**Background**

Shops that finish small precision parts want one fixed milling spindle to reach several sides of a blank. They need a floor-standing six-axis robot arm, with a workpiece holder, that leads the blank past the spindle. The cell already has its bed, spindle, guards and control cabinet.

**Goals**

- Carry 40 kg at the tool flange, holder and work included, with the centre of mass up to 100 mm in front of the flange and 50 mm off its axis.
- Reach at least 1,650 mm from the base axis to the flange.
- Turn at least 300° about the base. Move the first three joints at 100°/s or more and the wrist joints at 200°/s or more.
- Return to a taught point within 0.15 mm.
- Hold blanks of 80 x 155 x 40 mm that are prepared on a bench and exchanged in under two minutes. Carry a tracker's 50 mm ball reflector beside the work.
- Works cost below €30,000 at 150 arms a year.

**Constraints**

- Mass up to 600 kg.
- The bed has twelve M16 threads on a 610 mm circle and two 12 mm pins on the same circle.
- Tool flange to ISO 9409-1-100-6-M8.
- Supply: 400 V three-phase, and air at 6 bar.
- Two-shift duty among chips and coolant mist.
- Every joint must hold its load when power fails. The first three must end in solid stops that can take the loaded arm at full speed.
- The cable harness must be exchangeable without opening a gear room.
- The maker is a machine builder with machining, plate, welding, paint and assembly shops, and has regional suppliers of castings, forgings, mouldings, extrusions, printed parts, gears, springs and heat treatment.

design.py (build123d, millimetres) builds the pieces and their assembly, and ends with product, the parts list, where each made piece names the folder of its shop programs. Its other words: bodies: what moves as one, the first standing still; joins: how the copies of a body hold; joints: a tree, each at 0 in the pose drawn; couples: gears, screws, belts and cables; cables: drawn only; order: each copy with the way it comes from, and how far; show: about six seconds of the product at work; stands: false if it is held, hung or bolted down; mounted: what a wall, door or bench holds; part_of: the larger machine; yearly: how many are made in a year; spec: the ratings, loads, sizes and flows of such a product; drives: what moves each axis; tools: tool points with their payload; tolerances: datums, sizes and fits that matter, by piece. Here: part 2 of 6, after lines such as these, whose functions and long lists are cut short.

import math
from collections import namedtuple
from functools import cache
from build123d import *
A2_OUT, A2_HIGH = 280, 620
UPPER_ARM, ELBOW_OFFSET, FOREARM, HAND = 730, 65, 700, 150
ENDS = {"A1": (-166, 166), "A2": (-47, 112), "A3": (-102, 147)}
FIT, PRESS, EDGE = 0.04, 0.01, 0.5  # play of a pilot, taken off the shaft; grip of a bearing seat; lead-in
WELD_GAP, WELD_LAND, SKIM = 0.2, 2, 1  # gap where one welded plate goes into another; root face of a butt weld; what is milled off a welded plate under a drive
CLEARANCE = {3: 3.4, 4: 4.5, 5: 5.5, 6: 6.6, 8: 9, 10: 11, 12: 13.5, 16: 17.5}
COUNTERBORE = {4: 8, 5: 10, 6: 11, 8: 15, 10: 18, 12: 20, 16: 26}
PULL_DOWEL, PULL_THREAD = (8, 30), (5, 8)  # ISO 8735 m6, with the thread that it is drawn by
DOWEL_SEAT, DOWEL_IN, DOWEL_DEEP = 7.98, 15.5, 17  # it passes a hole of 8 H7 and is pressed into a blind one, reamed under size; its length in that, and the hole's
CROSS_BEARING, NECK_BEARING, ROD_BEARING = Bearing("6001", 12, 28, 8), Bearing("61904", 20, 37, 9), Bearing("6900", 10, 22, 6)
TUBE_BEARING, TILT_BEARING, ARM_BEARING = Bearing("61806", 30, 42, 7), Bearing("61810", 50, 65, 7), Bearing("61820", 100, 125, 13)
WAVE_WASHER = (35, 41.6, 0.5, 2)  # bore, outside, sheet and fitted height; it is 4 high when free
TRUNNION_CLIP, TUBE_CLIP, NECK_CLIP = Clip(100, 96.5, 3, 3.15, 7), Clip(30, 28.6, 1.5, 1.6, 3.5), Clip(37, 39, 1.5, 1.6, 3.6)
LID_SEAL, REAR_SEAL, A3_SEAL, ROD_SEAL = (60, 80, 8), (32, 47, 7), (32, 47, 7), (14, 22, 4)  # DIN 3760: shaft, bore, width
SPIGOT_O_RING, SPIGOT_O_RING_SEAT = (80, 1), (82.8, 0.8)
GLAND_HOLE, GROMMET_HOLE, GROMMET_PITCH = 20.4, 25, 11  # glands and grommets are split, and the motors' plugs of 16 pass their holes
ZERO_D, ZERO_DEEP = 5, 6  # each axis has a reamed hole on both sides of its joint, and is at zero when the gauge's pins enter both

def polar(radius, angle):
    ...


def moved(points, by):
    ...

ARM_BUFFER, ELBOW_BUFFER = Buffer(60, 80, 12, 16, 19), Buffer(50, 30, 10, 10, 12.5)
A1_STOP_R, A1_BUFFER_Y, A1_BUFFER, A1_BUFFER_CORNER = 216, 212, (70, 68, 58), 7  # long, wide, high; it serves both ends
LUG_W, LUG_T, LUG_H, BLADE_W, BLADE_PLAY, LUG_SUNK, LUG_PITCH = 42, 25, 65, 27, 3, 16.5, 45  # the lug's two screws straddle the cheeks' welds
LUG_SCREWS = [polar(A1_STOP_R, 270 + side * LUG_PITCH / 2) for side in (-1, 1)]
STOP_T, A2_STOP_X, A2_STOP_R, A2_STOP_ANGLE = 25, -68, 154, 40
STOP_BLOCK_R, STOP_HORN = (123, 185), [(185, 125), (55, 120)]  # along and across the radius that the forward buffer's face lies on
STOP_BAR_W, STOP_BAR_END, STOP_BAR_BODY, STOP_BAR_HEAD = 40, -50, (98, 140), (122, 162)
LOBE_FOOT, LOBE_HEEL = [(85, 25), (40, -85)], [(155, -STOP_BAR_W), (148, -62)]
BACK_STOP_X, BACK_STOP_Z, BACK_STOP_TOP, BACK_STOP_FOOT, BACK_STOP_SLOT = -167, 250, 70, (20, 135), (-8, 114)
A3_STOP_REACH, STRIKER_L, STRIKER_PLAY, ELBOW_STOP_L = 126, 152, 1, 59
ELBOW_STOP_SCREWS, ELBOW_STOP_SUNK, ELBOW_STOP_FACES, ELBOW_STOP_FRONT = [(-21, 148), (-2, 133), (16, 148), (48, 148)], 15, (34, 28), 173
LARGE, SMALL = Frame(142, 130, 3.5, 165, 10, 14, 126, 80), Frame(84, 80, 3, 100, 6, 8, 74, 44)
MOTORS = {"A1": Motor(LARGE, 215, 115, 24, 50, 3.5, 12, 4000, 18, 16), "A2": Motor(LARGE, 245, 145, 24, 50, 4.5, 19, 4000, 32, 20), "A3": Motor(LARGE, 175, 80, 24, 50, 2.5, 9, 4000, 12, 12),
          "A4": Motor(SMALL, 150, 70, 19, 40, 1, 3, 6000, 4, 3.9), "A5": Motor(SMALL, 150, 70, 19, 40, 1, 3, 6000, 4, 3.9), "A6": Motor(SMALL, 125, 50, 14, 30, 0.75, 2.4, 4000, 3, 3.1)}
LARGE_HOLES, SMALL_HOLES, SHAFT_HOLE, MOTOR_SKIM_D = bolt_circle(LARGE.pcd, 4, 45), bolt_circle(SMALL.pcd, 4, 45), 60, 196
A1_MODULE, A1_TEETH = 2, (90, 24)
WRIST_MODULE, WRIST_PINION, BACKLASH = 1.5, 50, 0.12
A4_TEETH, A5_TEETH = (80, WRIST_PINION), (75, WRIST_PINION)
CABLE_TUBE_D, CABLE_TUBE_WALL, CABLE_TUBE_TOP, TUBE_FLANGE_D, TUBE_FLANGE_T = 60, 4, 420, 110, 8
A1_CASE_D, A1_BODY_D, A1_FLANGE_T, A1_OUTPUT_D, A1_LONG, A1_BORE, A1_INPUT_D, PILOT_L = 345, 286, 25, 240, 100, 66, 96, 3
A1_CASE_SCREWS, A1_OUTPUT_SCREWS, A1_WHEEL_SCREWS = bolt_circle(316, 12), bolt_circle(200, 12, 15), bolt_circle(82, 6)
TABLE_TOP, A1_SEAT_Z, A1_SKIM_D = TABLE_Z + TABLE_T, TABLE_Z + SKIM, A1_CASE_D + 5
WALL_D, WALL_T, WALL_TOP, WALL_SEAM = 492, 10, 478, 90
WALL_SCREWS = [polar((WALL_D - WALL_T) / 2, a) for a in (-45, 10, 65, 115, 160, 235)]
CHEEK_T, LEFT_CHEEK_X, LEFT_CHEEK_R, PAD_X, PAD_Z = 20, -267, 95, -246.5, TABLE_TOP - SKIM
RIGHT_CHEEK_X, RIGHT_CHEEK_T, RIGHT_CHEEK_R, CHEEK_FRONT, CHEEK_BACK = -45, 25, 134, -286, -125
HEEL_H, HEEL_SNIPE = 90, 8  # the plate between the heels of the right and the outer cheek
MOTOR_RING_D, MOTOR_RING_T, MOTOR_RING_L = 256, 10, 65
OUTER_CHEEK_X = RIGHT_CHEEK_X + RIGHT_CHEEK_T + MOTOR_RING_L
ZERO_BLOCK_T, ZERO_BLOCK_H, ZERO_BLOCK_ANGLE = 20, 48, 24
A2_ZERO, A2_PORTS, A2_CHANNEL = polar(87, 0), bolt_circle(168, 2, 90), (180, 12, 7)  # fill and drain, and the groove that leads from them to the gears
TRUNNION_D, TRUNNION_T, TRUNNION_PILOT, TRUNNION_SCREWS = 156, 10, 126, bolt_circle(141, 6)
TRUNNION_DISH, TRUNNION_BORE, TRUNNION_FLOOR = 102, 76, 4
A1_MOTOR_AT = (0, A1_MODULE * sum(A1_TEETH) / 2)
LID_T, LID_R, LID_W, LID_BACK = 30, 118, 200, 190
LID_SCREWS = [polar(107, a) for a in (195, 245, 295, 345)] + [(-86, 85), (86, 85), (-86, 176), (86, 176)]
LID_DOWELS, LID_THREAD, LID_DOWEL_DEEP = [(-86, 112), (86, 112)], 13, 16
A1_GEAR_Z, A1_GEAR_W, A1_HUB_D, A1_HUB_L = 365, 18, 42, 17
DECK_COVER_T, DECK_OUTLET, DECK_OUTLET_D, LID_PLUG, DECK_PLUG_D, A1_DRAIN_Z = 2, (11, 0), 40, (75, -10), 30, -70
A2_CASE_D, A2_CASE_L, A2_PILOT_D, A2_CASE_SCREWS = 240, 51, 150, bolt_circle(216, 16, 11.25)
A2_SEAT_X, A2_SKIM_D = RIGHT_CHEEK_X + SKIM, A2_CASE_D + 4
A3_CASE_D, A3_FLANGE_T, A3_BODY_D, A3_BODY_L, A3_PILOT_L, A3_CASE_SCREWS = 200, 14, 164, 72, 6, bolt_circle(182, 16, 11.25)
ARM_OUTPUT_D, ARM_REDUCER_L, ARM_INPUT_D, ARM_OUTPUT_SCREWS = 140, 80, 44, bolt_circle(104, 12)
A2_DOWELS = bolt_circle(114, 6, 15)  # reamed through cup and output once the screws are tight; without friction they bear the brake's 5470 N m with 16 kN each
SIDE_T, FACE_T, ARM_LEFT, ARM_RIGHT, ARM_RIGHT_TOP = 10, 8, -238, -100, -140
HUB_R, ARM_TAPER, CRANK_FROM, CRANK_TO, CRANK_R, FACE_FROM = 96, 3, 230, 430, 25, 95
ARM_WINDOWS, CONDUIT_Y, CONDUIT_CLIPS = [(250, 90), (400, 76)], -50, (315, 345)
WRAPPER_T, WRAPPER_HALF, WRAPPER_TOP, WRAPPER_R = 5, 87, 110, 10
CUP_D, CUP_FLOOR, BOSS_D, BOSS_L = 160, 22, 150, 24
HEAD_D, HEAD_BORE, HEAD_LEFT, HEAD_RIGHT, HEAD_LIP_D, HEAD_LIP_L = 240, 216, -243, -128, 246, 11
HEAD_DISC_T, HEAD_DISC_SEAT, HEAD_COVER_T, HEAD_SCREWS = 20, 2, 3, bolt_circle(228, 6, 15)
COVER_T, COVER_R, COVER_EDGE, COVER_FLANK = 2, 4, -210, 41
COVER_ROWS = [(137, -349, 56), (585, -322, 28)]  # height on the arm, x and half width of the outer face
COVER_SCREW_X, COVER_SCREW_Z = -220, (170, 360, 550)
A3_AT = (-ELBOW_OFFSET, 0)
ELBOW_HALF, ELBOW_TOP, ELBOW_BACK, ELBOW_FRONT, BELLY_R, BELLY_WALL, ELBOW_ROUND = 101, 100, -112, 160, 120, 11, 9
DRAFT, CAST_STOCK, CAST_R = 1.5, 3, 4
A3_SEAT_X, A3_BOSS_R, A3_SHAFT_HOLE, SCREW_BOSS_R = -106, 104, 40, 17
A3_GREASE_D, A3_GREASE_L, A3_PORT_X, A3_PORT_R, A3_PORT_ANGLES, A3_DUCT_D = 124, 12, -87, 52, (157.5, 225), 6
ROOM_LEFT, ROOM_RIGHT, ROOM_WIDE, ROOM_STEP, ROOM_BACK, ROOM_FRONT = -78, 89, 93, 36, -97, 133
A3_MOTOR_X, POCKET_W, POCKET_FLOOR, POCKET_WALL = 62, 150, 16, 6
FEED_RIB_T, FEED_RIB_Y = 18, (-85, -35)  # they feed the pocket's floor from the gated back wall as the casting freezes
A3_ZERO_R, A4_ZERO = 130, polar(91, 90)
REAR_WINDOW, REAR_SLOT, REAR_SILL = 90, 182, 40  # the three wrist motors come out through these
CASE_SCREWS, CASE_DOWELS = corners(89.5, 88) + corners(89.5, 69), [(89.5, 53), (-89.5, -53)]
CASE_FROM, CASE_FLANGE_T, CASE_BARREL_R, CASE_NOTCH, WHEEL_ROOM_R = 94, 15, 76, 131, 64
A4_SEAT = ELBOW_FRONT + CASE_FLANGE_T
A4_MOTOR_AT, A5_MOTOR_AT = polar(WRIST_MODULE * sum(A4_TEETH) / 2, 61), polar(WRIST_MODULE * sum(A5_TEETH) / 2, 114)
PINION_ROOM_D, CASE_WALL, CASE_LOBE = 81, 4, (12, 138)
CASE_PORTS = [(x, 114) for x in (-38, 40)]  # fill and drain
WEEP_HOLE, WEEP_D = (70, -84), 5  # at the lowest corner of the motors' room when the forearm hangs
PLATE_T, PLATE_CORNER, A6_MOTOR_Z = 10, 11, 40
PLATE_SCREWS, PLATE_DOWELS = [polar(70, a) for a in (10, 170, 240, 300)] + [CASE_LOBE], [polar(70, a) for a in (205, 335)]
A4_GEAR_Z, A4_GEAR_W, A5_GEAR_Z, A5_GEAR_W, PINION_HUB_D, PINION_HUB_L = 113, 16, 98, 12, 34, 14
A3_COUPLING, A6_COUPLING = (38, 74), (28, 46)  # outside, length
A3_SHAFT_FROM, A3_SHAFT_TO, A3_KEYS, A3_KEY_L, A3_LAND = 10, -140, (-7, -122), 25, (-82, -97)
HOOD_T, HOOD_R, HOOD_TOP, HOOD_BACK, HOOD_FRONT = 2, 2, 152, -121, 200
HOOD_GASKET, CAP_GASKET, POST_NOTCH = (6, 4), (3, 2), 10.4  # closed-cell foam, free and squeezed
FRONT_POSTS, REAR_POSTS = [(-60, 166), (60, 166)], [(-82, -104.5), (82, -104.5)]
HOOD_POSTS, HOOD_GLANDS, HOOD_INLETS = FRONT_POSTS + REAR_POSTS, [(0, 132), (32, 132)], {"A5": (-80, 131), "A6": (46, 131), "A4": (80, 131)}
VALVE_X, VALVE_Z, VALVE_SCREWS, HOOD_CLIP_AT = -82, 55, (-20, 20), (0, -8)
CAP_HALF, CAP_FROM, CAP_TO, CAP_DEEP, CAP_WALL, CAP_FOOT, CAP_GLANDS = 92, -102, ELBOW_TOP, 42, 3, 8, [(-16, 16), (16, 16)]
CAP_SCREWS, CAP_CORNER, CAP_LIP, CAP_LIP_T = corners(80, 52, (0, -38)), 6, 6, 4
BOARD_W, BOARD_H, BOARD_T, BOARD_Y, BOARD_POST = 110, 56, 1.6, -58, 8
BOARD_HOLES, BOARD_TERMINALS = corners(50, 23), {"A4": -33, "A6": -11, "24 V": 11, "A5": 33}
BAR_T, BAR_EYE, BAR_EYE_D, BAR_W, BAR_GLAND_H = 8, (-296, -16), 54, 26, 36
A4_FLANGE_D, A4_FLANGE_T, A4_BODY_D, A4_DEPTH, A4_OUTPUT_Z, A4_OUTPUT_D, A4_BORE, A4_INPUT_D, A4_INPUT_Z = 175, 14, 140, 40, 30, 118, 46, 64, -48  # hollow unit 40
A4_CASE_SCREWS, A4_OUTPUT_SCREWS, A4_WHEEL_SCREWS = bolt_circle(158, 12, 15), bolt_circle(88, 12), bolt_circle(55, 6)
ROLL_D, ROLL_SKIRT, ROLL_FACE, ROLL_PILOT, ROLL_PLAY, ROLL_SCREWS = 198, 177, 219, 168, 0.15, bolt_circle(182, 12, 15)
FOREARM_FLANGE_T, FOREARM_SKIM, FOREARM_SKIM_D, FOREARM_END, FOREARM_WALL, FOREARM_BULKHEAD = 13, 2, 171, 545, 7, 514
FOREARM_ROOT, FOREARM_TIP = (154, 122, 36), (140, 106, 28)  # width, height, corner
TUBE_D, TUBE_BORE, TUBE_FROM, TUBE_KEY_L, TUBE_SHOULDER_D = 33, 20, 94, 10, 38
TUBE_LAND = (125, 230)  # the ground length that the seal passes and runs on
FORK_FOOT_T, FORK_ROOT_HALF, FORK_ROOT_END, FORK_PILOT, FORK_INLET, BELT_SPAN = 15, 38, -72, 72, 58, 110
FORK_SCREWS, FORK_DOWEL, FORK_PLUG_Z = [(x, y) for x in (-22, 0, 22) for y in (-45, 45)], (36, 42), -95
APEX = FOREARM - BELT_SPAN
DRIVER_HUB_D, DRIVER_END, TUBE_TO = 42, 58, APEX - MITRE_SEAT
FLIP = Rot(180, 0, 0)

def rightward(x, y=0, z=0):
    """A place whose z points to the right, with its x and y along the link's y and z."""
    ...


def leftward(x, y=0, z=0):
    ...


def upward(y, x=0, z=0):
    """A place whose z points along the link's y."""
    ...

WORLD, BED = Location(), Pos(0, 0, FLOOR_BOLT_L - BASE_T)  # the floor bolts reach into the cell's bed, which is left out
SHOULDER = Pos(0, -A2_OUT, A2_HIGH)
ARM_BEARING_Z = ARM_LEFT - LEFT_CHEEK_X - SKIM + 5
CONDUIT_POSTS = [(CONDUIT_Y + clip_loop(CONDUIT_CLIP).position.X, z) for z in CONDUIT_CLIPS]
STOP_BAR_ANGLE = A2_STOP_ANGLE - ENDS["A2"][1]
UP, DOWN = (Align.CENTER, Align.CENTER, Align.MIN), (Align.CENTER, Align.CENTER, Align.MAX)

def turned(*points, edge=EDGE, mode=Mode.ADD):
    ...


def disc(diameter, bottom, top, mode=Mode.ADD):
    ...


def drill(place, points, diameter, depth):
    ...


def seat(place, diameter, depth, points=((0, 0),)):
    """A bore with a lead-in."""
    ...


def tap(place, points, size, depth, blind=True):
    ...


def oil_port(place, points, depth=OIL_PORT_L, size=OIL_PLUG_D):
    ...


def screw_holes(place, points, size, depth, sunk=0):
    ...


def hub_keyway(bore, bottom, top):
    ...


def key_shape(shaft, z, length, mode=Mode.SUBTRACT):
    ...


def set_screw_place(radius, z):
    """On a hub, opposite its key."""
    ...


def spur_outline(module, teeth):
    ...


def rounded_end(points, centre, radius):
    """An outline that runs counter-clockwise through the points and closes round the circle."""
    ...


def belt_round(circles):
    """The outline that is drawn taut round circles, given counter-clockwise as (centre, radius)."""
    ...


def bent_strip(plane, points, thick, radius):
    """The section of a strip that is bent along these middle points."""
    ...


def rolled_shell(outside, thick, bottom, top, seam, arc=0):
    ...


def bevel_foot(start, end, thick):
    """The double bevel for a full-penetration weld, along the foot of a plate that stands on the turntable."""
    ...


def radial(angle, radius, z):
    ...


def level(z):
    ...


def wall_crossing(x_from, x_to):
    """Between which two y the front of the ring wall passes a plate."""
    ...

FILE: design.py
def make_right_cheek():
    reducer, motor = Pos(-A2_OUT, A2_HIGH, SKIM) * FLIP, Pos(-A2_OUT, A2_HIGH, RIGHT_CHEEK_T - SKIM)
    front, back = wall_crossing(RIGHT_CHEEK_X, RIGHT_CHEEK_X + RIGHT_CHEEK_T)
    (inner, outer), behind = STOP_BLOCK_R, ARM_BUFFER.long + STOP_T
    with BuildPart() as cheek:
        with BuildSketch():
            add(rounded_end([(CHEEK_FRONT - 16, WALL_TOP - 25), (CHEEK_FRONT, TABLE_TOP), (CHEEK_BACK, TABLE_TOP), (CHEEK_BACK, WALL_TOP)], (-A2_OUT, A2_HIGH), RIGHT_CHEEK_R))
            fillet([v for v in vertices() if round(v.Y) == WALL_TOP - 25], 120)
            with Locations(Pos(-A2_OUT, A2_HIGH) * Rot(0, 0, A2_STOP_ANGLE)):  # the horn that backs the stop block
                Polygon((inner, 0), (inner, behind), (outer, behind), *STOP_HORN, align=None)
            with Locations((front, TABLE_TOP)):
                Rectangle(back - front, WALL_TOP - TABLE_TOP + WELD_GAP, align=Align.MIN, mode=Mode.SUBTRACT)
        extrude(amount=RIGHT_CHEEK_T)
        bevel_foot(back, CHEEK_BACK, RIGHT_CHEEK_T)
        drill(reducer * level(SKIM), [(0, 0)], A2_SKIM_D, SKIM)
        drill(motor * level(SKIM), [(0, 0)], MOTOR_SKIM_D, SKIM)
        seat(reducer, A2_PILOT_D, PILOT_L + 0.5)
        seat(motor, LARGE.spigot, 4)
        drill(motor, [(0, 0)], SHAFT_HOLE, RIGHT_CHEEK_T)
        screw_holes(reducer, A2_CASE_SCREWS, 10, RIGHT_CHEEK_T)
        tap(motor, LARGE_HOLES, 10, 14)
        with BuildSketch(reducer):
            SlotOverall(*A2_CHANNEL[:2], rotation=90)
        extrude(amount=-A2_CHANNEL[2], mode=Mode.SUBTRACT)
        oil_port(motor, A2_PORTS, RIGHT_CHEEK_T)
    return cheek.part


def make_outer_cheek():
    step = wall_crossing(OUTER_CHEEK_X, OUTER_CHEEK_X + CHEEK_T)[1]
    with BuildPart() as cheek:
        with BuildSketch():
            add(rounded_end([(CHEEK_FRONT - 30, WALL_TOP + WELD_GAP), (step, WALL_TOP + WELD_GAP), (step, TABLE_TOP), (CHEEK_BACK, TABLE_TOP), (CHEEK_BACK, WALL_TOP)], (-A2_OUT, A2_HIGH), RIGHT_CHEEK_R))
            with Locations((-A2_OUT, A2_HIGH)):
                Circle(MOTOR_RING_D / 2 - MOTOR_RING_T, mode=Mode.SUBTRACT)
        extrude(amount=CHEEK_T)
        bevel_foot(step, CHEEK_BACK, CHEEK_T)
    return cheek.part


def make_heel_plate():
    """Spreads the pull of the shoulder's torque from the right cheek's heel. Its corners clear the cheeks' welds."""
    with BuildPart() as plate:
        with BuildSketch():
            with Locations((0, TABLE_TOP)):
                Rectangle(MOTOR_RING_L, HEEL_H, align=Align.MIN)
            chamfer(vertices().group_by(Axis.Y)[0], HEEL_SNIPE)
        extrude(amount=CHEEK_T)
        bevel_foot(0, MOTOR_RING_L, CHEEK_T)
    return plate.part


def make_motor_ring():
    with BuildPart() as ring:
        rolled_shell(MOTOR_RING_D, MOTOR_RING_T, 0, MOTOR_RING_L, 0)
    return ring.part


def make_zero_block():
    with BuildPart() as block:
        with BuildSketch():
            Rectangle(MOTOR_RING_L, ZERO_BLOCK_H, align=Align.MIN)
            fillet(vertices().group_by(Axis.Y)[-1], 6)
        extrude(amount=ZERO_BLOCK_T / 2, both=True)
    return block.part


def make_stop_lug():
    """Its blade is a wedge, whose faces lie flat on the buffer at the two ends of axis 1."""
    short = math.radians(180 - ENDS["A1"][1])
    half = lambda radius: (radius * math.sin(short) - A1_BUFFER[0] / 2) / math.cos(short)
    inner, outer = A1_STOP_R - BLADE_W / 2, A1_STOP_R + BLADE_W / 2
    with BuildPart() as lug:
        with BuildSketch():
            SlotArc(Edge.make_three_point_arc(LUG_SCREWS[0], (0, -A1_STOP_R), LUG_SCREWS[1]), LUG_W)
        extrude(amount=LUG_T, dir=(0, 0, -1))
        with BuildSketch():
            Polygon((-half(outer), -outer), (half(outer), -outer), (half(inner), -inner), (-half(inner), -inner), align=None)
            fillet(vertices(), 2)
        extrude(amount=-LUG_H)
        screw_holes(level(-LUG_T) * Rot(0, 180, 0), LUG_SCREWS, 16, LUG_T, sunk=LUG_SUNK)
    return lug.part


def make_stop_block():
    """Carries the forward buffer of axis 2, over the reducer."""
    left, (inner, outer) = A2_STOP_X - ARM_BUFFER.d / 2, STOP_BLOCK_R
    with BuildPart() as block:
        with Locations((left, inner)):
            Box(RIGHT_CHEEK_X + RIGHT_CHEEK_T - left, outer - inner, STOP_T, align=Align.MIN)
        tap(level(STOP_T), [(A2_STOP_X, A2_STOP_R)], ARM_BUFFER.stud, STOP_T, blind=False)
    return block.part


def buffer_foot(buffer, side, x, z):
    """The foot of a buffer that touches a face plate of the upper arm there."""
    return face_place(side) * Pos(x, z, -side * (FACE_T / 2 + buffer.long)) * (WORLD if side > 0 else FLIP)


def back_stop():
    return SHOULDER * Rot(ENDS["A2"][0], 0, 0) * buffer_foot(ARM_BUFFER, 1, BACK_STOP_X, BACK_STOP_Z)


def make_back_stop():
    """Carries the buffer that the upper arm's back comes down on."""
    top = rightward(BACK_STOP_X).inverse() * back_stop()
    with BuildPart() as stop:
        with BuildSketch():
            Polygon(*[(y, TABLE_TOP) for y in BACK_STOP_FOOT], *[tuple((top * Pos(0, side * BACK_STOP_TOP / 2)).position)[:2] for side in (1, -1)], align=None)
        extrude(amount=STOP_T / 2, both=True)
        tap(top, [(0, 0)], ARM_BUFFER.stud, ARM_BUFFER.tapped)
    return stop.part


def make_gear_lid():
    """Shuts the grease room of axis 1; it is bedded on flange sealant."""
    top = level(LID_T)
    with BuildPart() as lid:
        with BuildSketch():
            add(rounded_end([(LID_W / 2, LID_BACK), (-LID_W / 2, LID_BACK)], (0, 0), LID_R))
            fillet(vertices().group_by(Axis.Y)[-1], 12)
        extrude(amount=LID_T)
        seat(top, LID_SEAL[1], LID_SEAL[2])
        drill(top, [(0, 0)], CABLE_TUBE_D + 4, LID_T)
        seat(top, LARGE.spigot, 4, [A1_MOTOR_AT])
        drill(top, [A1_MOTOR_AT], SHAFT_HOLE, LID_T)
        tap(top, moved(LARGE_HOLES, A1_MOTOR_AT), 10, 20)
        screw_holes(top, LID_SCREWS, 8, LID_T)
        drill(top, LID_DOWELS, 8, LID_T)
        tap(top, [LID_PLUG], 12, LID_T, blind=False)  # grease plug
    return lid.part


def make_deck_cover():
    left, right = ARM_RIGHT - SIDE_T - 9, OUTER_CHEEK_X + CHEEK_T + 4
    with BuildPart() as cover:
        with BuildSketch():
            Circle(WALL_D / 2 + 1)
            with Locations((-WALL_D / 2 + 0.5, 0)):
                Rectangle(10, WALL_D, align=(Align.MAX, Align.CENTER), mode=Mode.SUBTRACT)
            with Locations((left, CHEEK_BACK + 5)):
                Rectangle(right - left, WALL_D, align=(Align.MIN, Align.MAX), mode=Mode.SUBTRACT)
            with Locations((BACK_STOP_X, BACK_STOP_SLOT[0])):
                RectangleRounded(STOP_T + 6, BACK_STOP_SLOT[1] - BACK_STOP_SLOT[0], 3, align=(Align.CENTER, Align.MIN), mode=Mode.SUBTRACT)
            with Locations(LID_PLUG):  # way to the grease plug of axis 1
                Circle(DECK_PLUG_D / 2, mode=Mode.SUBTRACT)
            with Locations(A1_MOTOR_AT):
                RectangleRounded(LARGE.square + 8, LARGE.square + 8, 6, mode=Mode.SUBTRACT)
            with Locations((-120, -135)):
                RectangleRounded(100, 80, 10, mode=Mode.SUBTRACT)
            with Locations(DECK_OUTLET):  # way for the motor cables
                Circle(DECK_OUTLET_D / 2, mode=Mode.SUBTRACT)
        extrude(amount=DECK_COVER_T)
        drill(level(DECK_COVER_T), WALL_SCREWS, CLEARANCE[6], DECK_COVER_T)
    return cover.part


def make_trunnion():
    clip, journal = TRUNNION_CLIP, ARM_BEARING.journal
    groove, end = ARM_BEARING_Z + ARM_BEARING.wide, ARM_BEARING_Z + ARM_BEARING.wide + 8
    with BuildPart() as trunnion:
        turned((0, -TRUNNION_T), (TRUNNION_D, -TRUNNION_T), (TRUNNION_D, 0), (TRUNNION_PILOT - FIT, 0), (TRUNNION_PILOT - FIT, CHEEK_T),
               (journal + 7, CHEEK_T), (journal + 7, ARM_BEARING_Z), (journal, ARM_BEARING_Z), (journal, end), (TRUNNION_BORE, end), (TRUNNION_BORE, TRUNNION_FLOOR), (0, TRUNNION_FLOOR), edge=0.3)
        turned((clip.groove, groove), (journal + 1, groove), (journal + 1, groove + clip.slot), (clip.groove, groove + clip.slot), edge=0, mode=Mode.SUBTRACT)
        drill(level(-TRUNNION_T) * FLIP, [(0, 0)], TRUNNION_DISH, 2)
        screw_holes(level(-TRUNNION_T) * FLIP, TRUNNION_SCREWS, 6, TRUNNION_T, sunk=6)
    return trunnion.part


def make_a1_wheel():
    with BuildPart() as wheel:
        extrude(spur_outline(A1_MODULE, A1_TEETH[0]), A1_GEAR_W, dir=(0, 0, 1))
        seat(FLIP, A1_INPUT_D, 2)
        seat(level(A1_GEAR_W), A1_BORE, A1_GEAR_W)
        screw_holes(level(A1_GEAR_W), A1_WHEEL_SCREWS, 6, A1_GEAR_W, sunk=7)
    return wheel.part


def pinion(module, teeth, wide, bore, hub, hub_length):
    with BuildPart() as gear:
        extrude(spur_outline(module, teeth), wide, dir=(0, 0, 1))
        turned((0, wide - 2), (hub, wide - 2), (hub, wide + hub_length), (0, wide + hub_length))
        seat(level(wide + hub_length), bore, wide + hub_length)
        seat(FLIP, bore, 1)
        hub_keyway(bore, 0, wide + hub_length)
        tap(set_screw_place(hub / 2, wide + hub_length / 2), [(0, 0)], 5, hub / 2, blind=False)
    return gear.part


def make_a1_pinion():
    return pinion(A1_MODULE, A1_TEETH[1], A1_GEAR_W, MOTORS["A1"].shaft, A1_HUB_D, A1_HUB_L)


# ---------------------------------------------------------------- upper arm, welded
def arm_half(z):
    """Half the depth of the side plates."""
    return HUB_R / math.cos(math.radians(ARM_TAPER)) - z * math.tan(math.radians(ARM_TAPER))


def head_meeting():
    """The height at which the edges of the side plates meet the head."""
    z = UPPER_ARM
    for _ in range(8):
        z = UPPER_ARM - math.sqrt((HEAD_D / 2) ** 2 - arm_half(z) ** 2)
    return z


def side_outline(hole, heel=()):
    top, under = head_meeting(), STOP_BAR_HEAD[0]
    with BuildSketch() as side:
        add(rounded_end([(arm_half(top), top), (-arm_half(top), top)], (0, 0), HUB_R))
        with Locations((0, UPPER_ARM)):
            Circle(HEAD_D / 2, mode=Mode.SUBTRACT)
        with Locations(Rot(0, 0, STOP_BAR_ANGLE)):  # the lobe that carries the stop bar
            Polygon(*LOBE_FOOT, *heel[::-1], (under, -STOP_BAR_W), (under, 0), align=None)
        Circle(hole / 2 + WELD_GAP, mode=Mode.SUBTRACT)
    return side.sketch


def make_left_plate():
    with BuildPart() as plate:
        with BuildSketch():
            add(side_outline(BOSS_D))
            for z, diameter in ARM_WINDOWS:
                with Locations((0, z)):
                    Circle(diameter / 2, mode=Mode.SUBTRACT)
        extrude(amount=SIDE_T)
        tap(level(SIDE_T), CONDUIT_POSTS, 6, SIDE_T, blind=False)
        drill(FLIP, [A2_ZERO], ZERO_D, ZERO_DEEP)
    return plate.part


def make_right_plate():
    low, high = ARM_RIGHT - SIDE_T / 2, ARM_RIGHT_TOP - SIDE_T / 2
    with BuildPart() as plate:
        extrude(bent_strip(Plane.XZ, [(low, -2 * HUB_R), (low, CRANK_FROM), (high, CRANK_TO), (high, UPPER_ARM)], SIDE_T, CRANK_R), 2 * HUB_R, both=True)
        extrude(Plane.YZ * side_outline(CUP_D, LOBE_HEEL), -ARM_LEFT, dir=(-1, 0, 0), mode=Mode.INTERSECT)
    return plate.part


def make_face_plate():
    """Lies on the edges of both side plates, one at the back and one in front."""
    along = lambda z: z / math.cos(math.radians(ARM_TAPER))
    with BuildPart() as plate:
        with BuildSketch(Plane.XY.offset(-FACE_T / 2)):
            Polygon((ARM_LEFT, along(FACE_FROM)), (ARM_RIGHT, along(FACE_FROM)), (ARM_RIGHT, along(CRANK_FROM)), (ARM_RIGHT_TOP, along(CRANK_TO)),
                    (ARM_RIGHT_TOP, along(head_meeting())), (ARM_LEFT, along(head_meeting())), align=None)
            fillet(vertices().sort_by(Axis.Y)[2:4], 300)
        extrude(amount=FACE_T)
        tap(level(FACE_T / 2), [(COVER_SCREW_X, z) for z in COVER_SCREW_Z], 5, FACE_T, blind=False)
    return plate.part


def face_place(side):
    """The middle of a face plate: side 1 at the back, -1 in front."""
    return Pos(0, side * arm_half(0), 0) * Rot(90 + side * ARM_TAPER, 0, 0) * Pos(0, 0, -side * FACE_T / 2)


def make_stop_bar():
    """Spans the side plates; its head reaches out over the reducer and meets the forward buffer."""
    left, right, (low, high), (under, top) = ARM_LEFT + SIDE_T, ARM_RIGHT - SIDE_T, STOP_BAR_BODY, STOP_BAR_HEAD
    with BuildPart() as bar:
        with BuildSketch():
            Polygon((left, low), (right, low), (right, under), (STOP_BAR_END, under), (STOP_BAR_END, top), (right - 2, top), (right - 2, high), (left, high), align=None)
        extrude(amount=-STOP_BAR_W)
    return bar.part


def make_elbow_striker():
    """Widens the upper arm under its head, where the buffers of axis 3 meet it."""
    half = lambda z: arm_half(z) + FACE_T / math.cos(math.radians(ARM_TAPER))
    low, high = UPPER_ARM - STRIKER_L, head_meeting() - 3
    with BuildPart() as striker:
        with BuildSketch():
            Polygon((-half(low), low), (half(low), low), (half(high), high), (-half(high), high), align=None)
            with Locations((0, UPPER_ARM)):
                Circle(HEAD_LIP_D / 2 + STRIKER_PLAY, mode=Mode.SUBTRACT)
        extrude(amount=STOP_T)
    return striker.part


def make_hub_wrapper():
    half = WRAPPER_HALF - WRAPPER_T / 2
    facet = half * math.tan(math.radians(22.5))
    way = [(-half, WRAPPER_TOP), (-half, -facet), (-facet, -half), (facet, -half), (half, -facet), (half, WRAPPER_TOP)]
    with BuildPart() as wrapper:
        extrude(bent_strip(Plane.XY, way, WRAPPER_T, WRAPPER_R), ARM_RIGHT - ARM_LEFT - 2 * SIDE_T, dir=(0, 0, 1))
    return wrapper.part


def make_hub_cup():
    deep = ARM_RIGHT - A2_SEAT_X + ARM_REDUCER_L
    with BuildPart() as cup:
        turned((SHAFT_HOLE, deep), (ARM_OUTPUT_D, deep), (ARM_OUTPUT_D, 0), (CUP_D, 0), (CUP_D, deep + CUP_FLOOR), (SHAFT_HOLE, deep + CUP_FLOOR), edge=1)
        screw_holes(level(deep + CUP_FLOOR), ARM_OUTPUT_SCREWS, 12, CUP_FLOOR)
        drill(level(deep + CUP_FLOOR), A2_DOWELS, PULL_DOWEL[0], CUP_FLOOR)
    return cup.part


def make_bearing_boss():
    with BuildPart() as boss:
        turned((ARM_BEARING.outer, 0), (BOSS_D, 0), (BOSS_D, BOSS_L), (ARM_BEARING.outer, BOSS_L), edge=1)
    return boss.part


HEAD_ZERO = radial(0, HEAD_LIP_D / 2, HEAD_RIGHT - HEAD_LEFT - HEAD_LIP_L / 2)


def make_head_ring():
    long = HEAD_RIGHT - HEAD_LEFT
    with BuildPart() as ring:
        turned((HEAD_BORE, 0), (HEAD_D, 0), (HEAD_D, long - HEAD_LIP_L), (HEAD_LIP_D, long - HEAD_LIP_L), (HEAD_LIP_D, long), (HEAD_BORE, long), edge=1)
        tap(FLIP, HEAD_SCREWS, 6, 12)
        drill(HEAD_ZERO, [(0, 0)], ZERO_D, ZERO_DEEP)
    return ring.part


def make_head_disc():
    with BuildPart() as plate:
        disc(HEAD_BORE - 2 * WELD_GAP, 0, HEAD_DISC_T)
        seat(FLIP, ARM_OUTPUT_D, HEAD_DISC_SEAT)
        drill(level(HEAD_DISC_T), [(0, 0)], SHAFT_HOLE, HEAD_DISC_T)
        screw_holes(level(HEAD_DISC_T), ARM_OUTPUT_SCREWS, 10, HEAD_DISC_T)
    return plate.part


def make_head_cover():
    with BuildPart() as cover:
        disc(HEAD_D + 1, 0, HEAD_COVER_T)
        screw_holes(level(HEAD_COVER_T), HEAD_SCREWS, 6, HEAD_COVER_T)
    return cover.part


def cover_body(inset):
    """The room under the cable cover's outer skin, or under its inner one."""
    (low, low_x, low_half), (high, high_x, high_half) = COVER_ROWS
    corner, ridge = Vector(low_x, low_half, low), Vector(high_x - low_x, high_half - low_half, high - low)
    skins = [Plane(corner, z_dir=ridge.cross(Vector(0, 1, 0))), Plane(corner, z_dir=ridge.cross(Vector(polar(1, COVER_FLANK)))),
             Plane((0, arm_half(0), 0), z_dir=(0, *polar(1, ARM_TAPER))).offset(FACE_T + COVER_T)]
    with BuildPart() as room:
        with Locations((COVER_EDGE + inset, 0, low)):
            Box(200, 200, high - low, align=(Align.MAX, Align.MIN, Align.MIN))
        for skin in skins:
            split(bisect_by=skin.offset(-inset), keep=Keep.BOTTOM)
        mirror(about=Plane.XZ)
        fillet([e for e in edges() if e.bounding_box().size.Z > 100 and e.center().X < COVER_EDGE - 10], COVER_R + COVER_T - inset)
    return room.part


def cover_screw_places():
    return [face_place(side) * Pos(COVER_SCREW_X, z, -side * (FACE_T / 2 + COVER_T)) * (FLIP if side > 0 else WORLD) for side in (1, -1) for z in COVER_SCREW_Z]


def make_cable_cover():
    with BuildPart() as cover:
        add(cover_body(0))
        add(cover_body(COVER_T), mode=Mode.SUBTRACT)
        for place in cover_screw_places():
            drill(place * level(1), [(0, 0)], CLEARANCE[6], COVER_T + 2)
    return cover.part


# ---------------------------------------------------------------- elbow
@cache
def elbow_casting():
    """The elbow housing's pattern, with stock on its ends and pads. It parts at x = 0, and the core forms its flat top."""
    top, front, back = ELBOW_TOP + CAST_STOCK + 3, ELBOW_FRONT + CAST_STOCK + 2, ELBOW_BACK - CAST_STOCK - 2
    with BuildPart() as casting:
        with BuildSketch(Plane.YZ):
            add(rounded_end([(top, 2 * back), (top, front), (-ELBOW_TOP - 2, front)], A3_AT, BELLY_R + 3))
            with Locations((0, back)):
                Rectangle(400, 200, align=(Align.CENTER, Align.MAX), mode=Mode.SUBTRACT)
        extrude(amount=ELBOW_HALF, taper=DRAFT)
        fillet(faces().sort_by(Axis.X)[-1].edges(), ELBOW_ROUND)
        mirror(about=Plane.YZ)
        proud = A3_SEAT_X - CAST_STOCK
        with Locations(leftward(8 - ELBOW_HALF, *A3_AT)):
            Cone(A3_BOSS_R + 11, A3_BOSS_R - 2, 8 - ELBOW_HALF - proud, align=UP)
            with Locations(*[p for p in A3_CASE_SCREWS if p[0] > 40]):  # bosses round the reducer's screws
                Cone(SCREW_BOSS_R + 6, SCREW_BOSS_R, 8 - ELBOW_HALF - proud, align=UP)
        with BuildSketch(Plane.YZ.offset(4 - ELBOW_HALF)):  # pad for the stop
            with Locations((5, 108)):
                RectangleRounded(136, 108, 8)
        extrude(amount=proud + ELBOW_HALF - 4, taper=12)
        with BuildSketch(Plane(rightward(A3_MOTOR_X + CAST_STOCK, *A3_AT))):  # pocket for the axis 3 motor
            RectangleRounded(POCKET_W, POCKET_W, 14)
        extrude(amount=ELBOW_HALF - A3_MOTOR_X, taper=-DRAFT, mode=Mode.SUBTRACT)
    return casting.part

def feed_ribs():
    """The section of the ribs between the back wall and the pocket of the axis 3 motor, with their fillets."""
    gap = -ROOM_BACK - POCKET_W / 2 - POCKET_WALL
    with BuildSketch() as ribs:
        with Locations(*[(y, ROOM_BACK + gap / 2) for y in FEED_RIB_Y]):
            Rectangle(FEED_RIB_T + 2 * CAST_R, gap + POCKET_WALL)
            with GridLocations(FEED_RIB_T + gap, 0, 2, 1):
                RectangleRounded(gap, gap, CAST_R, mode=Mode.SUBTRACT)
    return ribs.sketch


@cache
def elbow_room(beyond=12):
    """The room in the elbow housing, which opens at the top, the front and the back."""
    top, front = ELBOW_TOP + beyond, ELBOW_FRONT + beyond
    belly = Plane.YZ * rounded_end([(top, 2 * ROOM_BACK), (top, front), (BELLY_WALL - ELBOW_TOP, front), (BELLY_WALL - ELBOW_TOP - 2, ELBOW_FRONT - 6)], A3_AT, BELLY_R - BELLY_WALL)
    with BuildPart() as room:
        with BuildSketch(Plane.XY.offset(ROOM_BACK)):
            Polygon((ROOM_LEFT, -200), (ROOM_RIGHT, -200), (ROOM_RIGHT, ROOM_STEP - 8), (ROOM_WIDE, ROOM_STEP), (ROOM_WIDE, top), (-ROOM_WIDE, top),
                    (-ROOM_WIDE, ROOM_STEP + 10), (ROOM_LEFT, ROOM_STEP - 4), align=None)
        extrude(amount=ROOM_FRONT - ROOM_BACK)
        with Locations((0, top, ROOM_FRONT - 1)):
            Box(-2 * ROOM_LEFT, top + 200, front - ROOM_FRONT + 1, align=(Align.CENTER, Align.MAX, Align.MIN))
        extrude(belly, ELBOW_HALF, both=True, mode=Mode.INTERSECT)
        fillet([e for e in edges() if e.bounding_box().max.Y < ROOM_STEP and e.bounding_box().size.X < 0.01 and e.center().Z < ROOM_FRONT - 2 and e.center().Y < 0], CAST_R)
        with BuildSketch(Plane(rightward(A3_MOTOR_X - POCKET_FLOOR, *A3_AT))):
            RectangleRounded(POCKET_W + 2 * POCKET_WALL, POCKET_W + 2 * POCKET_WALL, 20)
        extrude(amount=ELBOW_HALF, mode=Mode.SUBTRACT)
        extrude(Plane.YZ.offset(A3_MOTOR_X - POCKET_FLOOR) * feed_ribs(), ELBOW_HALF, mode=Mode.SUBTRACT)
        with BuildSketch(Plane.XY.offset(ELBOW_BACK - beyond)):
            with Locations((0, -REAR_WINDOW / 2)):
                RectangleRounded(REAR_WINDOW, REAR_WINDOW + 20, 2 * CAST_R, align=(Align.CENTER, Align.MIN))
            with Locations((0, REAR_SILL)):
                RectangleRounded(REAR_SLOT, top - REAR_SILL, CAST_R, align=(Align.CENTER, Align.MIN))
        extrude(amount=beyond + ROOM_BACK - ELBOW_BACK)
    return room.part


A3_PORTS = [Pos(A3_PORT_X, *A3_AT) * Rot(a, 0, 0) * upward(BELLY_R + 3 + A3_PORT_X * math.tan(math.radians(DRAFT))) * Rot(0, -DRAFT, 0) for a in A3_PORT_ANGLES]
A3_DUCT_L = BELLY_R - A3_PORT_R + 1
ELBOW_ZERO = leftward(-ELBOW_HALF, A3_ZERO_R - ELBOW_OFFSET)


def make_elbow_housing():
    left, right, rear = leftward(A3_SEAT_X, *A3_AT), rightward(A3_MOTOR_X, *A3_AT), level(ELBOW_BACK) * Rot(0, 180, 0)
    with BuildPart() as housing:
        add(elbow_casting())
        with Locations((A3_SEAT_X, ELBOW_TOP, ELBOW_BACK)):
            Box(300, 400, ELBOW_FRONT - ELBOW_BACK, align=(Align.MIN, Align.MAX, Align.MIN), mode=Mode.INTERSECT)
        add(elbow_room(), mode=Mode.SUBTRACT)
        with BuildSketch(Plane(right)):
            RectangleRounded(POCKET_W - 2, POCKET_W - 2, 13)
        extrude(amount=CAST_STOCK + 1, mode=Mode.SUBTRACT)
        seat(right, LARGE.spigot, POCKET_FLOOR)
        tap(right, LARGE_HOLES, 10, POCKET_FLOOR, blind=False)
        seat(left, A3_BODY_D, A3_PILOT_L + 1)
        drill(left, [(0, 0)], A3_GREASE_D, A3_GREASE_L)
        seat(left * level(-A3_GREASE_L), *A3_SEAL[1:])
        drill(left, [polar(A3_PORT_R, -a) for a in A3_PORT_ANGLES], A3_DUCT_D + 2, A3_PORT_X - A3_SEAT_X + 5)
        for port in A3_PORTS:
            oil_port(port, [(0, 0)])
            drill(port, [(0, 0)], A3_DUCT_D, A3_DUCT_L)
        drill(ELBOW_ZERO, [(0, 0)], ZERO_D, ZERO_DEEP)
        drill(left, [(0, 0)], A3_SHAFT_HOLE, ROOM_LEFT - A3_SEAT_X)
        tap(left, A3_CASE_SCREWS, 8, 18)
        tap(leftward(A3_SEAT_X), [(y, -z) for y, z in ELBOW_STOP_SCREWS], 12, 24)
        tap(level(ELBOW_FRONT), CASE_SCREWS, 10, 23)
        drill(level(ELBOW_FRONT), CASE_DOWELS, DOWEL_SEAT, DOWEL_DEEP)
        tap(rear, CAP_SCREWS, 5, 10)
        tap(rear, moved(BOARD_HOLES, (0, BOARD_Y)), 3, 8)
        tap(upward(REAR_SILL), [(x, -z) for x, z in REAR_POSTS], 5, 11)
    return housing.part


def elbow_stops():
    """The feet of the two buffers of axis 3, on the elbow."""
    along = (UPPER_ARM - A3_STOP_REACH) / math.cos(math.radians(ARM_TAPER))
    return [(level(UPPER_ARM) * Rot(end, 0, 0) * Pos(0, ELBOW_OFFSET)).inverse() * buffer_foot(ELBOW_BUFFER, side, ARM_RIGHT_TOP, along) for end, side in zip(ENDS["A3"], (1, -1))]


ELBOW_STOP = rightward(A3_SEAT_X - ELBOW_STOP_L)


def make_elbow_stop():
    back, front = [ELBOW_STOP.inverse() * foot for foot in elbow_stops()]
    inward, outward = ELBOW_STOP_FACES
    faces_ends = [tuple((foot * Pos(0, along)).position)[:2] for foot, along in ((front, outward), (front, -inward), (back, inward), (back, -outward))]
    with BuildPart() as stop:
        with BuildSketch():
            Polygon(*faces_ends, (faces_ends[-1][0], faces_ends[0][1]), align=None)
            split(bisect_by=Plane.XZ.offset(-ELBOW_STOP_FRONT))
            fillet(vertices(), 3)
        extrude(amount=ELBOW_STOP_L)
        screw_holes(level(ELBOW_STOP_L), ELBOW_STOP_SCREWS, 12, ELBOW_STOP_L)
        drill(level(ELBOW_STOP_SUNK), ELBOW_STOP_SCREWS, COUNTERBORE[12], ELBOW_STOP_SUNK)
        for foot in (back, front):
            tap(foot, [(0, 0)], ELBOW_BUFFER.stud, ELBOW_BUFFER.tapped)
    return stop.part


def case_outline():
    lobe = PINION_ROOM_D / 2 + CASE_WALL
    with BuildSketch() as outline:
        add(belt_round([((0, 0), CASE_BARREL_R), (A4_MOTOR_AT, lobe), (CASE_LOBE, 9), (A5_MOTOR_AT, lobe)]))
        with Locations((-CASE_BARREL_R - 0.5, ROOM_STEP + 10)):  # clears the seat of the axis 3 reducer
            RectangleRounded(60, 120, 12, align=Align.MAX, mode=Mode.SUBTRACT)
    return outline.sketch


def make_gear_case():
    """The wrist's spur gears run in 0.15 l of gear oil VG 100. Its flange, the motor plate and the roll flange are bedded on flange sealant."""
    front, back = level(A4_SEAT), level(CASE_FROM) * Rot(0, 180, 0)
    mirrored = lambda points: [(-x, y) for x, y in points]
    with BuildPart() as case:
        extrude(level(CASE_FROM) * case_outline(), ELBOW_FRONT - CASE_FROM, dir=(0, 0, 1))
        with Locations(*[(side * (CASE_BARREL_R + 20.5), 0, CASE_NOTCH) for side in (-1, 1)]):  # clears the housing's screw bosses
            Box(40, 400, ELBOW_FRONT - CASE_NOTCH, align=UP, mode=Mode.SUBTRACT)
        with BuildSketch(Plane.XY.offset(ELBOW_FRONT)):
            RectangleRounded(2 * ELBOW_HALF, 2 * ELBOW_TOP, 10)
        extrude(amount=CASE_FLANGE_T)
        drill(back, [(0, 0)], 2 * WHEEL_ROOM_R, ROOM_FRONT - CASE_FROM + 1)
        drill(back, mirrored([A4_MOTOR_AT, A5_MOTOR_AT]), PINION_ROOM_D, CASE_NOTCH - 3 - CASE_FROM)
        seat(front, A4_BODY_D, A4_SEAT - ROOM_FRONT)
        tap(front, A4_CASE_SCREWS, 6, 14)
        oil_port(level(ELBOW_FRONT), CASE_PORTS, ELBOW_FRONT - CASE_NOTCH + 3)
        drill(front, [A4_ZERO], ZERO_D, ZERO_DEEP)
        screw_holes(front, CASE_SCREWS, 10, CASE_FLANGE_T)
        drill(front, CASE_DOWELS, PULL_DOWEL[0], CASE_FLANGE_T)
        drill(front, [WEEP_HOLE], WEEP_D, CASE_FLANGE_T)
        tap(back, mirrored(PLATE_SCREWS), 5, 13)
        drill(back, mirrored(PLATE_DOWELS), 5, 10)
        tap(upward(ELBOW_TOP), [(x, -z) for x, z in FRONT_POSTS], 5, 11)
    return case.part


def make_motor_plate():
    """Its z runs toward the wrist, from the seat of the two outer motors, whose pinions pass through their spigots' bores."""
    boss = A6_MOTOR_Z - CASE_FROM + PLATE_T
    outer, middle = Rot(0, 180, 0), level(boss) * FLIP
    mirrored = lambda points: [(-x, y) for x, y in points]
    with BuildPart() as plate:
        with BuildSketch():
            add(case_outline())
            with Locations(A4_MOTOR_AT, A5_MOTOR_AT):
                RectangleRounded(SMALL.square + 2, SMALL.square + 2, 8)
            offset(amount=PLATE_CORNER)
            offset(amount=-PLATE_CORNER)
        extrude(amount=PLATE_T)
        with BuildSketch():
            RectangleRounded(SMALL.square + 1, SMALL.square + 1, 5)
        extrude(amount=boss)
        drill(middle, [(0, 0)], SMALL.spigot, SMALL.spigot_l + 1)
        drill(middle, [(0, 0)], *SPIGOT_O_RING_SEAT)
        drill(middle, [(0, 0)], SHAFT_HOLE, PLATE_T - boss)
        tap(middle, SMALL_HOLES, 6, 14)
        for centre in mirrored([A4_MOTOR_AT, A5_MOTOR_AT]):
            drill(outer, [centre], SMALL.spigot, PLATE_T)
            drill(outer, [centre], *SPIGOT_O_RING_SEAT)
            tap(outer, moved(SMALL_HOLES, centre), 6, PLATE_T, blind=False)
        screw_holes(outer, mirrored(PLATE_SCREWS), 5, PLATE_T, sunk=5)
        drill(outer, mirrored(PLATE_DOWELS), 5, PLATE_T)
    return plate.part


def make_a4_wheel():
    with BuildPart() as wheel:
        extrude(spur_outline(WRIST_MODULE, A4_TEETH[0]), A4_GEAR_W, dir=(0, 0, 1))
        seat(level(A4_GEAR_W), A4_INPUT_D, A4_GEAR_Z + A4_GEAR_W - A4_SEAT - A4_INPUT_Z)
        seat(FLIP, TUBE_BEARING.outer, TUBE_BEARING.wide + WAVE_WASHER[3])  # the bearing floats; a wave washer draws the tube on to its front shoulder
        drill(FLIP, [(0, 0)], TUBE_SHOULDER_D + 1, A4_GEAR_W)
        screw_holes(FLIP, A4_WHEEL_SCREWS, 4, A4_GEAR_W, sunk=4.5)
    return wheel.part


def make_a5_wheel():
    long = A4_GEAR_Z - A5_GEAR_Z
    with BuildPart() as wheel:
        extrude(spur_outline(WRIST_MODULE, A5_TEETH[0]), A5_GEAR_W, dir=(0, 0, 1))
        disc(TUBE_SHOULDER_D - 2, A5_GEAR_W, long)
        seat(level(long), TUBE_BEARING.bore, long)
        hub_keyway(TUBE_BEARING.bore, 0, long)
    return wheel.part


def make_wrist_pinion():
    return pinion(WRIST_MODULE, WRIST_PINION, A5_GEAR_W, MOTORS["A4"].shaft, PINION_HUB_D, PINION_HUB_L)


def coupling(outside, long, bore, screws):
    with BuildPart() as sleeve:
        turned((bore, 0), (outside, 0), (outside, long), (bore, long))
        hub_keyway(bore, 0, long)
        for z in screws:
            tap(set_screw_place(outside / 2, z), [(0, 0)], 5, outside / 2, blind=False)
    return sleeve.part


A3_SET_SCREWS, A6_SET_SCREWS = (18, 58), (10,)


def make_a3_coupling():
    return coupling(*A3_COUPLING, MOTORS["A3"].shaft, A3_SET_SCREWS)


def make_a6_coupling():
    return coupling(*A6_COUPLING, MOTORS["A6"].shaft, A6_SET_SCREWS)


def make_a3_shaft():
    """The seal's land stands higher than the key, which so passes the lip."""
    shaft, land, (start, end) = MOTORS["A3"].shaft, A3_SEAL[0], A3_LAND
    with BuildPart() as bar:
        turned((0, -A3_SHAFT_FROM), (shaft - FIT / 2, -A3_SHAFT_FROM), (shaft - FIT / 2, -start), (land, -start), (land, -end), (land - 3, 4 - end), (shaft - FIT / 2, 4 - end),
               (shaft - FIT / 2, -A3_SHAFT_TO), (0, -A3_SHAFT_TO), edge=1)
        for x in A3_KEYS:
            key_shape(shaft, -x, A3_KEY_L)
    return bar.part


def make_hood():
    """The dark box over the wrist motors, with lapped corners that are welded shut. Its z runs up from the elbow's top."""
    high, half, bend = HOOD_TOP - ELBOW_TOP, HOOD_T / 2, HOOD_R + HOOD_T
    across = [(half - ELBOW_HALF, 1), (half - ELBOW_HALF, high - half), (ELBOW_HALF - half, high - half), (ELBOW_HALF - half, 1)]
    along = [(half - HOOD_FRONT, 1), (half - HOOD_FRONT, high - half), (-HOOD_BACK - half, high - half), (-HOOD_BACK - half, 1)]
    with BuildPart() as hood:
        extrude(bent_strip(Plane.XZ.offset(HOOD_FRONT - bend), across, HOOD_T, HOOD_R), HOOD_FRONT - HOOD_BACK - 2 * bend, dir=(0, 1, 0))
        extrude(bent_strip(Plane.YZ, along, HOOD_T, HOOD_R), ELBOW_HALF - bend, both=True)
        with BuildSketch(Plane.XY.offset(1)):
            with Locations(*[(x, -(HOOD_FRONT + HOOD_BACK) / 2) for x, _ in across[::3]]):
                Rectangle(HOOD_T, HOOD_FRONT - HOOD_BACK)
            with Locations(*[(0, y) for y, _ in along[::3]]):
                Rectangle(2 * (ELBOW_HALF - HOOD_T - WELD_GAP), HOOD_T)
        extrude(amount=high - bend - 1 - EDGE)
        screw_holes(level(high), [(x, -z) for x, z in [*HOOD_POSTS, HOOD_CLIP_AT]], 5, HOOD_T)
        screw_holes(level(high), [(VALVE_X, -VALVE_Z - z) for z in VALVE_SCREWS], 3, HOOD_T)
        drill(Location(Plane.XZ.offset(HOOD_FRONT)), [(x, y - ELBOW_TOP) for x, y in HOOD_INLETS.values()], GROMMET_HOLE, HOOD_T)
        drill(Location(Plane.XZ.offset(HOOD_BACK + HOOD_T)), [(x, y - ELBOW_TOP) for x, y in HOOD_GLANDS], GLAND_HOLE, HOOD_T)
    return hood.part


def hood_rim(front):
    """What lies over the tops of the housing, the gear case and the rear cap, inside the hood and as far forward as this."""
    back, inside = HOOD_BACK + HOOD_T + WELD_GAP, ELBOW_HALF - HOOD_T - WELD_GAP
    with BuildSketch() as rim:
        for half, start, end, mode in ((inside, back, front, Mode.ADD), (ROOM_WIDE, ELBOW_BACK, ROOM_FRONT + 2, Mode.SUBTRACT), (2 - ROOM_LEFT, ROOM_FRONT, ELBOW_FRONT + 1, Mode.SUBTRACT)):
            with Locations((0, -start)):
                Rectangle(2 * half, end - start, align=(Align.CENTER, Align.MAX), mode=mode)
        with Locations(*[(x, POST_NOTCH / 2 - z) for x, z in FRONT_POSTS]):
            SlotCenterToCenter(POST_NOTCH, POST_NOTCH, rotation=90, mode=Mode.SUBTRACT)
    return rim.sketch


def make_hood_frame():
    """Welded into the hood all round: it presses the gasket, and shuts the hood where that overhangs the gear case."""
    with BuildPart() as frame:
        extrude(hood_rim(HOOD_FRONT - HOOD_T - WELD_GAP), HOOD_T)
    return frame.part


def make_hood_gasket():
    with BuildPart() as gasket:
        extrude(hood_rim(A4_SEAT), HOOD_GASKET[0])
    return gasket.part


def cap_rim(out):
    """The rear cap's rim, grown by so much at the sides and below; its top is level with the elbow's."""
    with BuildSketch() as rim:
        with Locations((0, CAP_TO)):
            Rectangle(2 * (CAP_HALF + out), CAP_TO - CAP_FROM + out, align=(Align.CENTER, Align.MAX))
        fillet(vertices().group_by(Axis.Y)[0], CAP_CORNER + out)
    return rim.sketch


def make_cap_gasket():
    """Lies round three sides of the rear cap; the hood's gasket shuts the fourth."""
    with BuildPart() as gasket:
        extrude(cap_rim(CAP_LIP), CAP_GASKET[0])
        extrude(cap_rim(WELD_GAP), CAP_GASKET[0], mode=Mode.SUBTRACT)
    return gasket.part


def make_rear_cap():
    """Its wall stands on the housing, and its lip presses the gasket."""
    middle, high = (CAP_FROM + CAP_TO) / 2, CAP_TO - CAP_FROM
    with BuildPart() as cap:
        extrude(cap_rim(0), CAP_GASKET[1])
        extrude(level(CAP_GASKET[1]) * cap_rim(CAP_LIP), CAP_LIP_T)
        for inset, mode in ((0, Mode.ADD), (CAP_WALL, Mode.SUBTRACT)):
            with BuildPart(mode=mode):
                with BuildSketch():
                    with Locations((0, middle)):
                        RectangleRounded(2 * (CAP_HALF - inset), high - 2 * inset, CAP_CORNER - inset)
                extrude(amount=CAP_DEEP - inset)
                fillet(faces().sort_by(Axis.Z)[-1].edges(), CAP_CORNER - 1 - inset)
        with Locations(*CAP_SCREWS):
            Cylinder(10, CAP_DEEP - CAP_WALL - 2, align=UP)
            Cylinder(8, CAP_DEEP - 1, align=UP)
        screw_holes(level(CAP_DEEP), CAP_SCREWS, 5, CAP_DEEP, sunk=CAP_DEEP - CAP_FOOT)
        drill(level(CAP_DEEP), CAP_GLANDS, GLAND_HOLE, CAP_WALL)
    return cap.part


def make_brake_board():
    with BuildPart() as board:
        with BuildSketch():
            Rectangle(BOARD_W, BOARD_H)
        extrude(amount=BOARD_T)
        drill(level(BOARD_T), BOARD_HOLES, 3.2, BOARD_T)
    return board.part


BAR_SCREWS = [p for p in CASE_SCREWS if p[0] < 0 and p[1] < 0]


def make_conduit_bar():
    x, y = BAR_EYE
    with BuildPart() as bar:
        with BuildSketch():
            Polygon((x, y - BAR_W / 2), (-120, y - BAR_W / 2), (-108, -ELBOW_TOP), (-78, -ELBOW_TOP), (-78, y + BAR_W / 2), (x, y + BAR_W / 2), align=None)
            Circle(ROLL_D / 2 + 1.5, mode=Mode.SUBTRACT)
            with Locations(BAR_EYE):
                Circle(BAR_EYE_D / 2)
            fillet(vertices(), 4)
        extrude(amount=BAR_T)
        screw_holes(level(BAR_T), BAR_SCREWS, 10, BAR_T)
        tap(level(BAR_T), [BAR_EYE], 32, BAR_T, blind=False)
    return bar.part


# ---------------------------------------------------------------- forearm
def make_roll_flange():
    face, front = A4_SEAT + A4_OUTPUT_Z, ROLL_FACE + PILOT_L
    with BuildPart() as flange:
        turned((TUBE_SHOULDER_D + 2, face), (A4_OUTPUT_D, face), (A4_OUTPUT_D, face - PILOT_L), (ROLL_D - 8, face - PILOT_L), (ROLL_D - 8, ROLL_SKIRT), (ROLL_D, ROLL_SKIRT),
               (ROLL_D, ROLL_FACE), (ROLL_PILOT - ROLL_PLAY, ROLL_FACE), (ROLL_PILOT - ROLL_PLAY, front), (REAR_SEAL[1], front), (REAR_SEAL[1], front - REAR_SEAL[2]), (TUBE_SHOULDER_D + 2, front - REAR_SEAL[2]))
        screw_holes(level(front), A4_OUTPUT_SCREWS, 6, front - face, sunk=6.5)
        tap(level(ROLL_FACE), ROLL_SCREWS, 6, ROLL_FACE - face + PILOT_L, blind=False)
        drill(level(ROLL_FACE), [A4_ZERO], CLEARANCE[6], ROLL_FACE - face + PILOT_L)
    return flange.part


def forearm_section(z, inset=0):
    part = (z - ROLL_FACE - FOREARM_FLANGE_T) / (FOREARM_END - ROLL_FACE - FOREARM_FLANGE_T)
    wide, high, corner = [a + (b - a) * part for a, b in zip(FOREARM_ROOT, FOREARM_TIP)]
    with BuildSketch(Plane.XY.offset(z)) as section:
        RectangleRounded(wide - 2 * inset, high - 2 * inset, corner - inset)
    return section.sketch


@cache
def forearm_casting(stock=0):
    """The forearm's outside. It is cast upright and parts behind its flange."""
    root = ROLL_FACE + FOREARM_FLANGE_T
    with BuildPart() as casting:
        turned((0, ROLL_FACE - stock), (ROLL_D + stock / 8, ROLL_FACE - stock), (ROLL_D - 0.5, root), (0, root), edge=0)
        loft([forearm_section(root), forearm_section(FOREARM_END + stock)], ruled=True)
        fillet([e for e in edges().filter_by_position(Axis.Z, root - 0.1, root + 0.1) if e.length < 300], 2)
    return casting.part


@cache
def forearm_room(beyond=1):
    with BuildPart() as room:
        loft([forearm_section(ROLL_FACE - beyond, FOREARM_WALL), forearm_section(FOREARM_BULKHEAD, FOREARM_WALL)], ruled=True)
        fillet(faces().sort_by(Axis.Z)[-1].edges(), 2 * CAST_R)
    return room.part


TUBE_BEARING_Z = APEX - DRIVER_END - TUBE_BEARING.wide


def make_forearm():
    front, root = level(FOREARM_END), ROLL_FACE + FOREARM_FLANGE_T
    with BuildPart() as arm:
        add(forearm_casting())
        add(forearm_room(), mode=Mode.SUBTRACT)
        seat(level(ROLL_FACE) * FLIP, ROLL_PILOT, PILOT_L + 0.5)
        screw_holes(level(ROLL_FACE) * FLIP, ROLL_SCREWS, 6, FOREARM_FLANGE_T + 1)
        turned((FOREARM_SKIM_D, root - FOREARM_SKIM), (ROLL_D + 2, root - FOREARM_SKIM), (ROLL_D + 2, root + 2), (FOREARM_SKIM_D, root + 2), edge=0, mode=Mode.SUBTRACT)  # a cut face for the screws' heads
        seat(front, FORK_PILOT, PILOT_L + 0.5)
        drill(front, [(0, 0)], DRIVER_HUB_D + 4, FOREARM_END - TUBE_BEARING_Z - TUBE_BEARING.wide)
        seat(level(TUBE_BEARING_Z + TUBE_BEARING.wide), TUBE_BEARING.outer, TUBE_BEARING.wide)
        drill(front, [(0, 0)], TUBE_SHOULDER_D + 1, FOREARM_END - FOREARM_BULKHEAD)
        tap(front, FORK_SCREWS, 8, 22)
        drill(front, [FORK_DOWEL], 5, 9)
        drill(level(ROLL_FACE + FOREARM_FLANGE_T), [A4_ZERO], ZERO_D, FOREARM_FLANGE_T)
    return arm.part


TUBE_KEYS = (A5_GEAR_Z + A5_GEAR_W / 2, TUBE_BEARING_Z + TUBE_BEARING.wide + 8)


def make_wrist_tube():
    clip, journal, seat_d = TUBE_CLIP, TUBE_BEARING.journal, ROD_BEARING.seat
    rear, front, (land_from, land_to) = A4_GEAR_Z + TUBE_BEARING.wide + 1, TUBE_BEARING_Z, TUBE_LAND
    with BuildPart() as tube:
        turned((TUBE_BORE, TUBE_FROM + ROD_SEAL[2]), (ROD_SEAL[1], TUBE_FROM + ROD_SEAL[2]), (ROD_SEAL[1], TUBE_FROM), (journal, TUBE_FROM),
               (journal, A5_GEAR_Z - clip.slot), (clip.groove, A5_GEAR_Z - clip.slot), (clip.groove, A5_GEAR_Z), (journal, A5_GEAR_Z),
               (journal, rear), (REAR_SEAL[0], land_from), (REAR_SEAL[0], land_to), (TUBE_D, land_to + 2), (TUBE_D, front), (journal, front), (journal, TUBE_TO), (seat_d, TUBE_TO),
               (seat_d, TUBE_TO - ROD_BEARING.wide), (TUBE_BORE, TUBE_TO - ROD_BEARING.wide), edge=0)
        chamfer([e for face in faces().sort_by(Axis.Z)[:: len(faces()) - 1] for e in face.edges()], 0.3)
        for z in TUBE_KEYS:
            key_shape(TUBE_BEARING.bore, z, TUBE_KEY_L)
    return tube.part
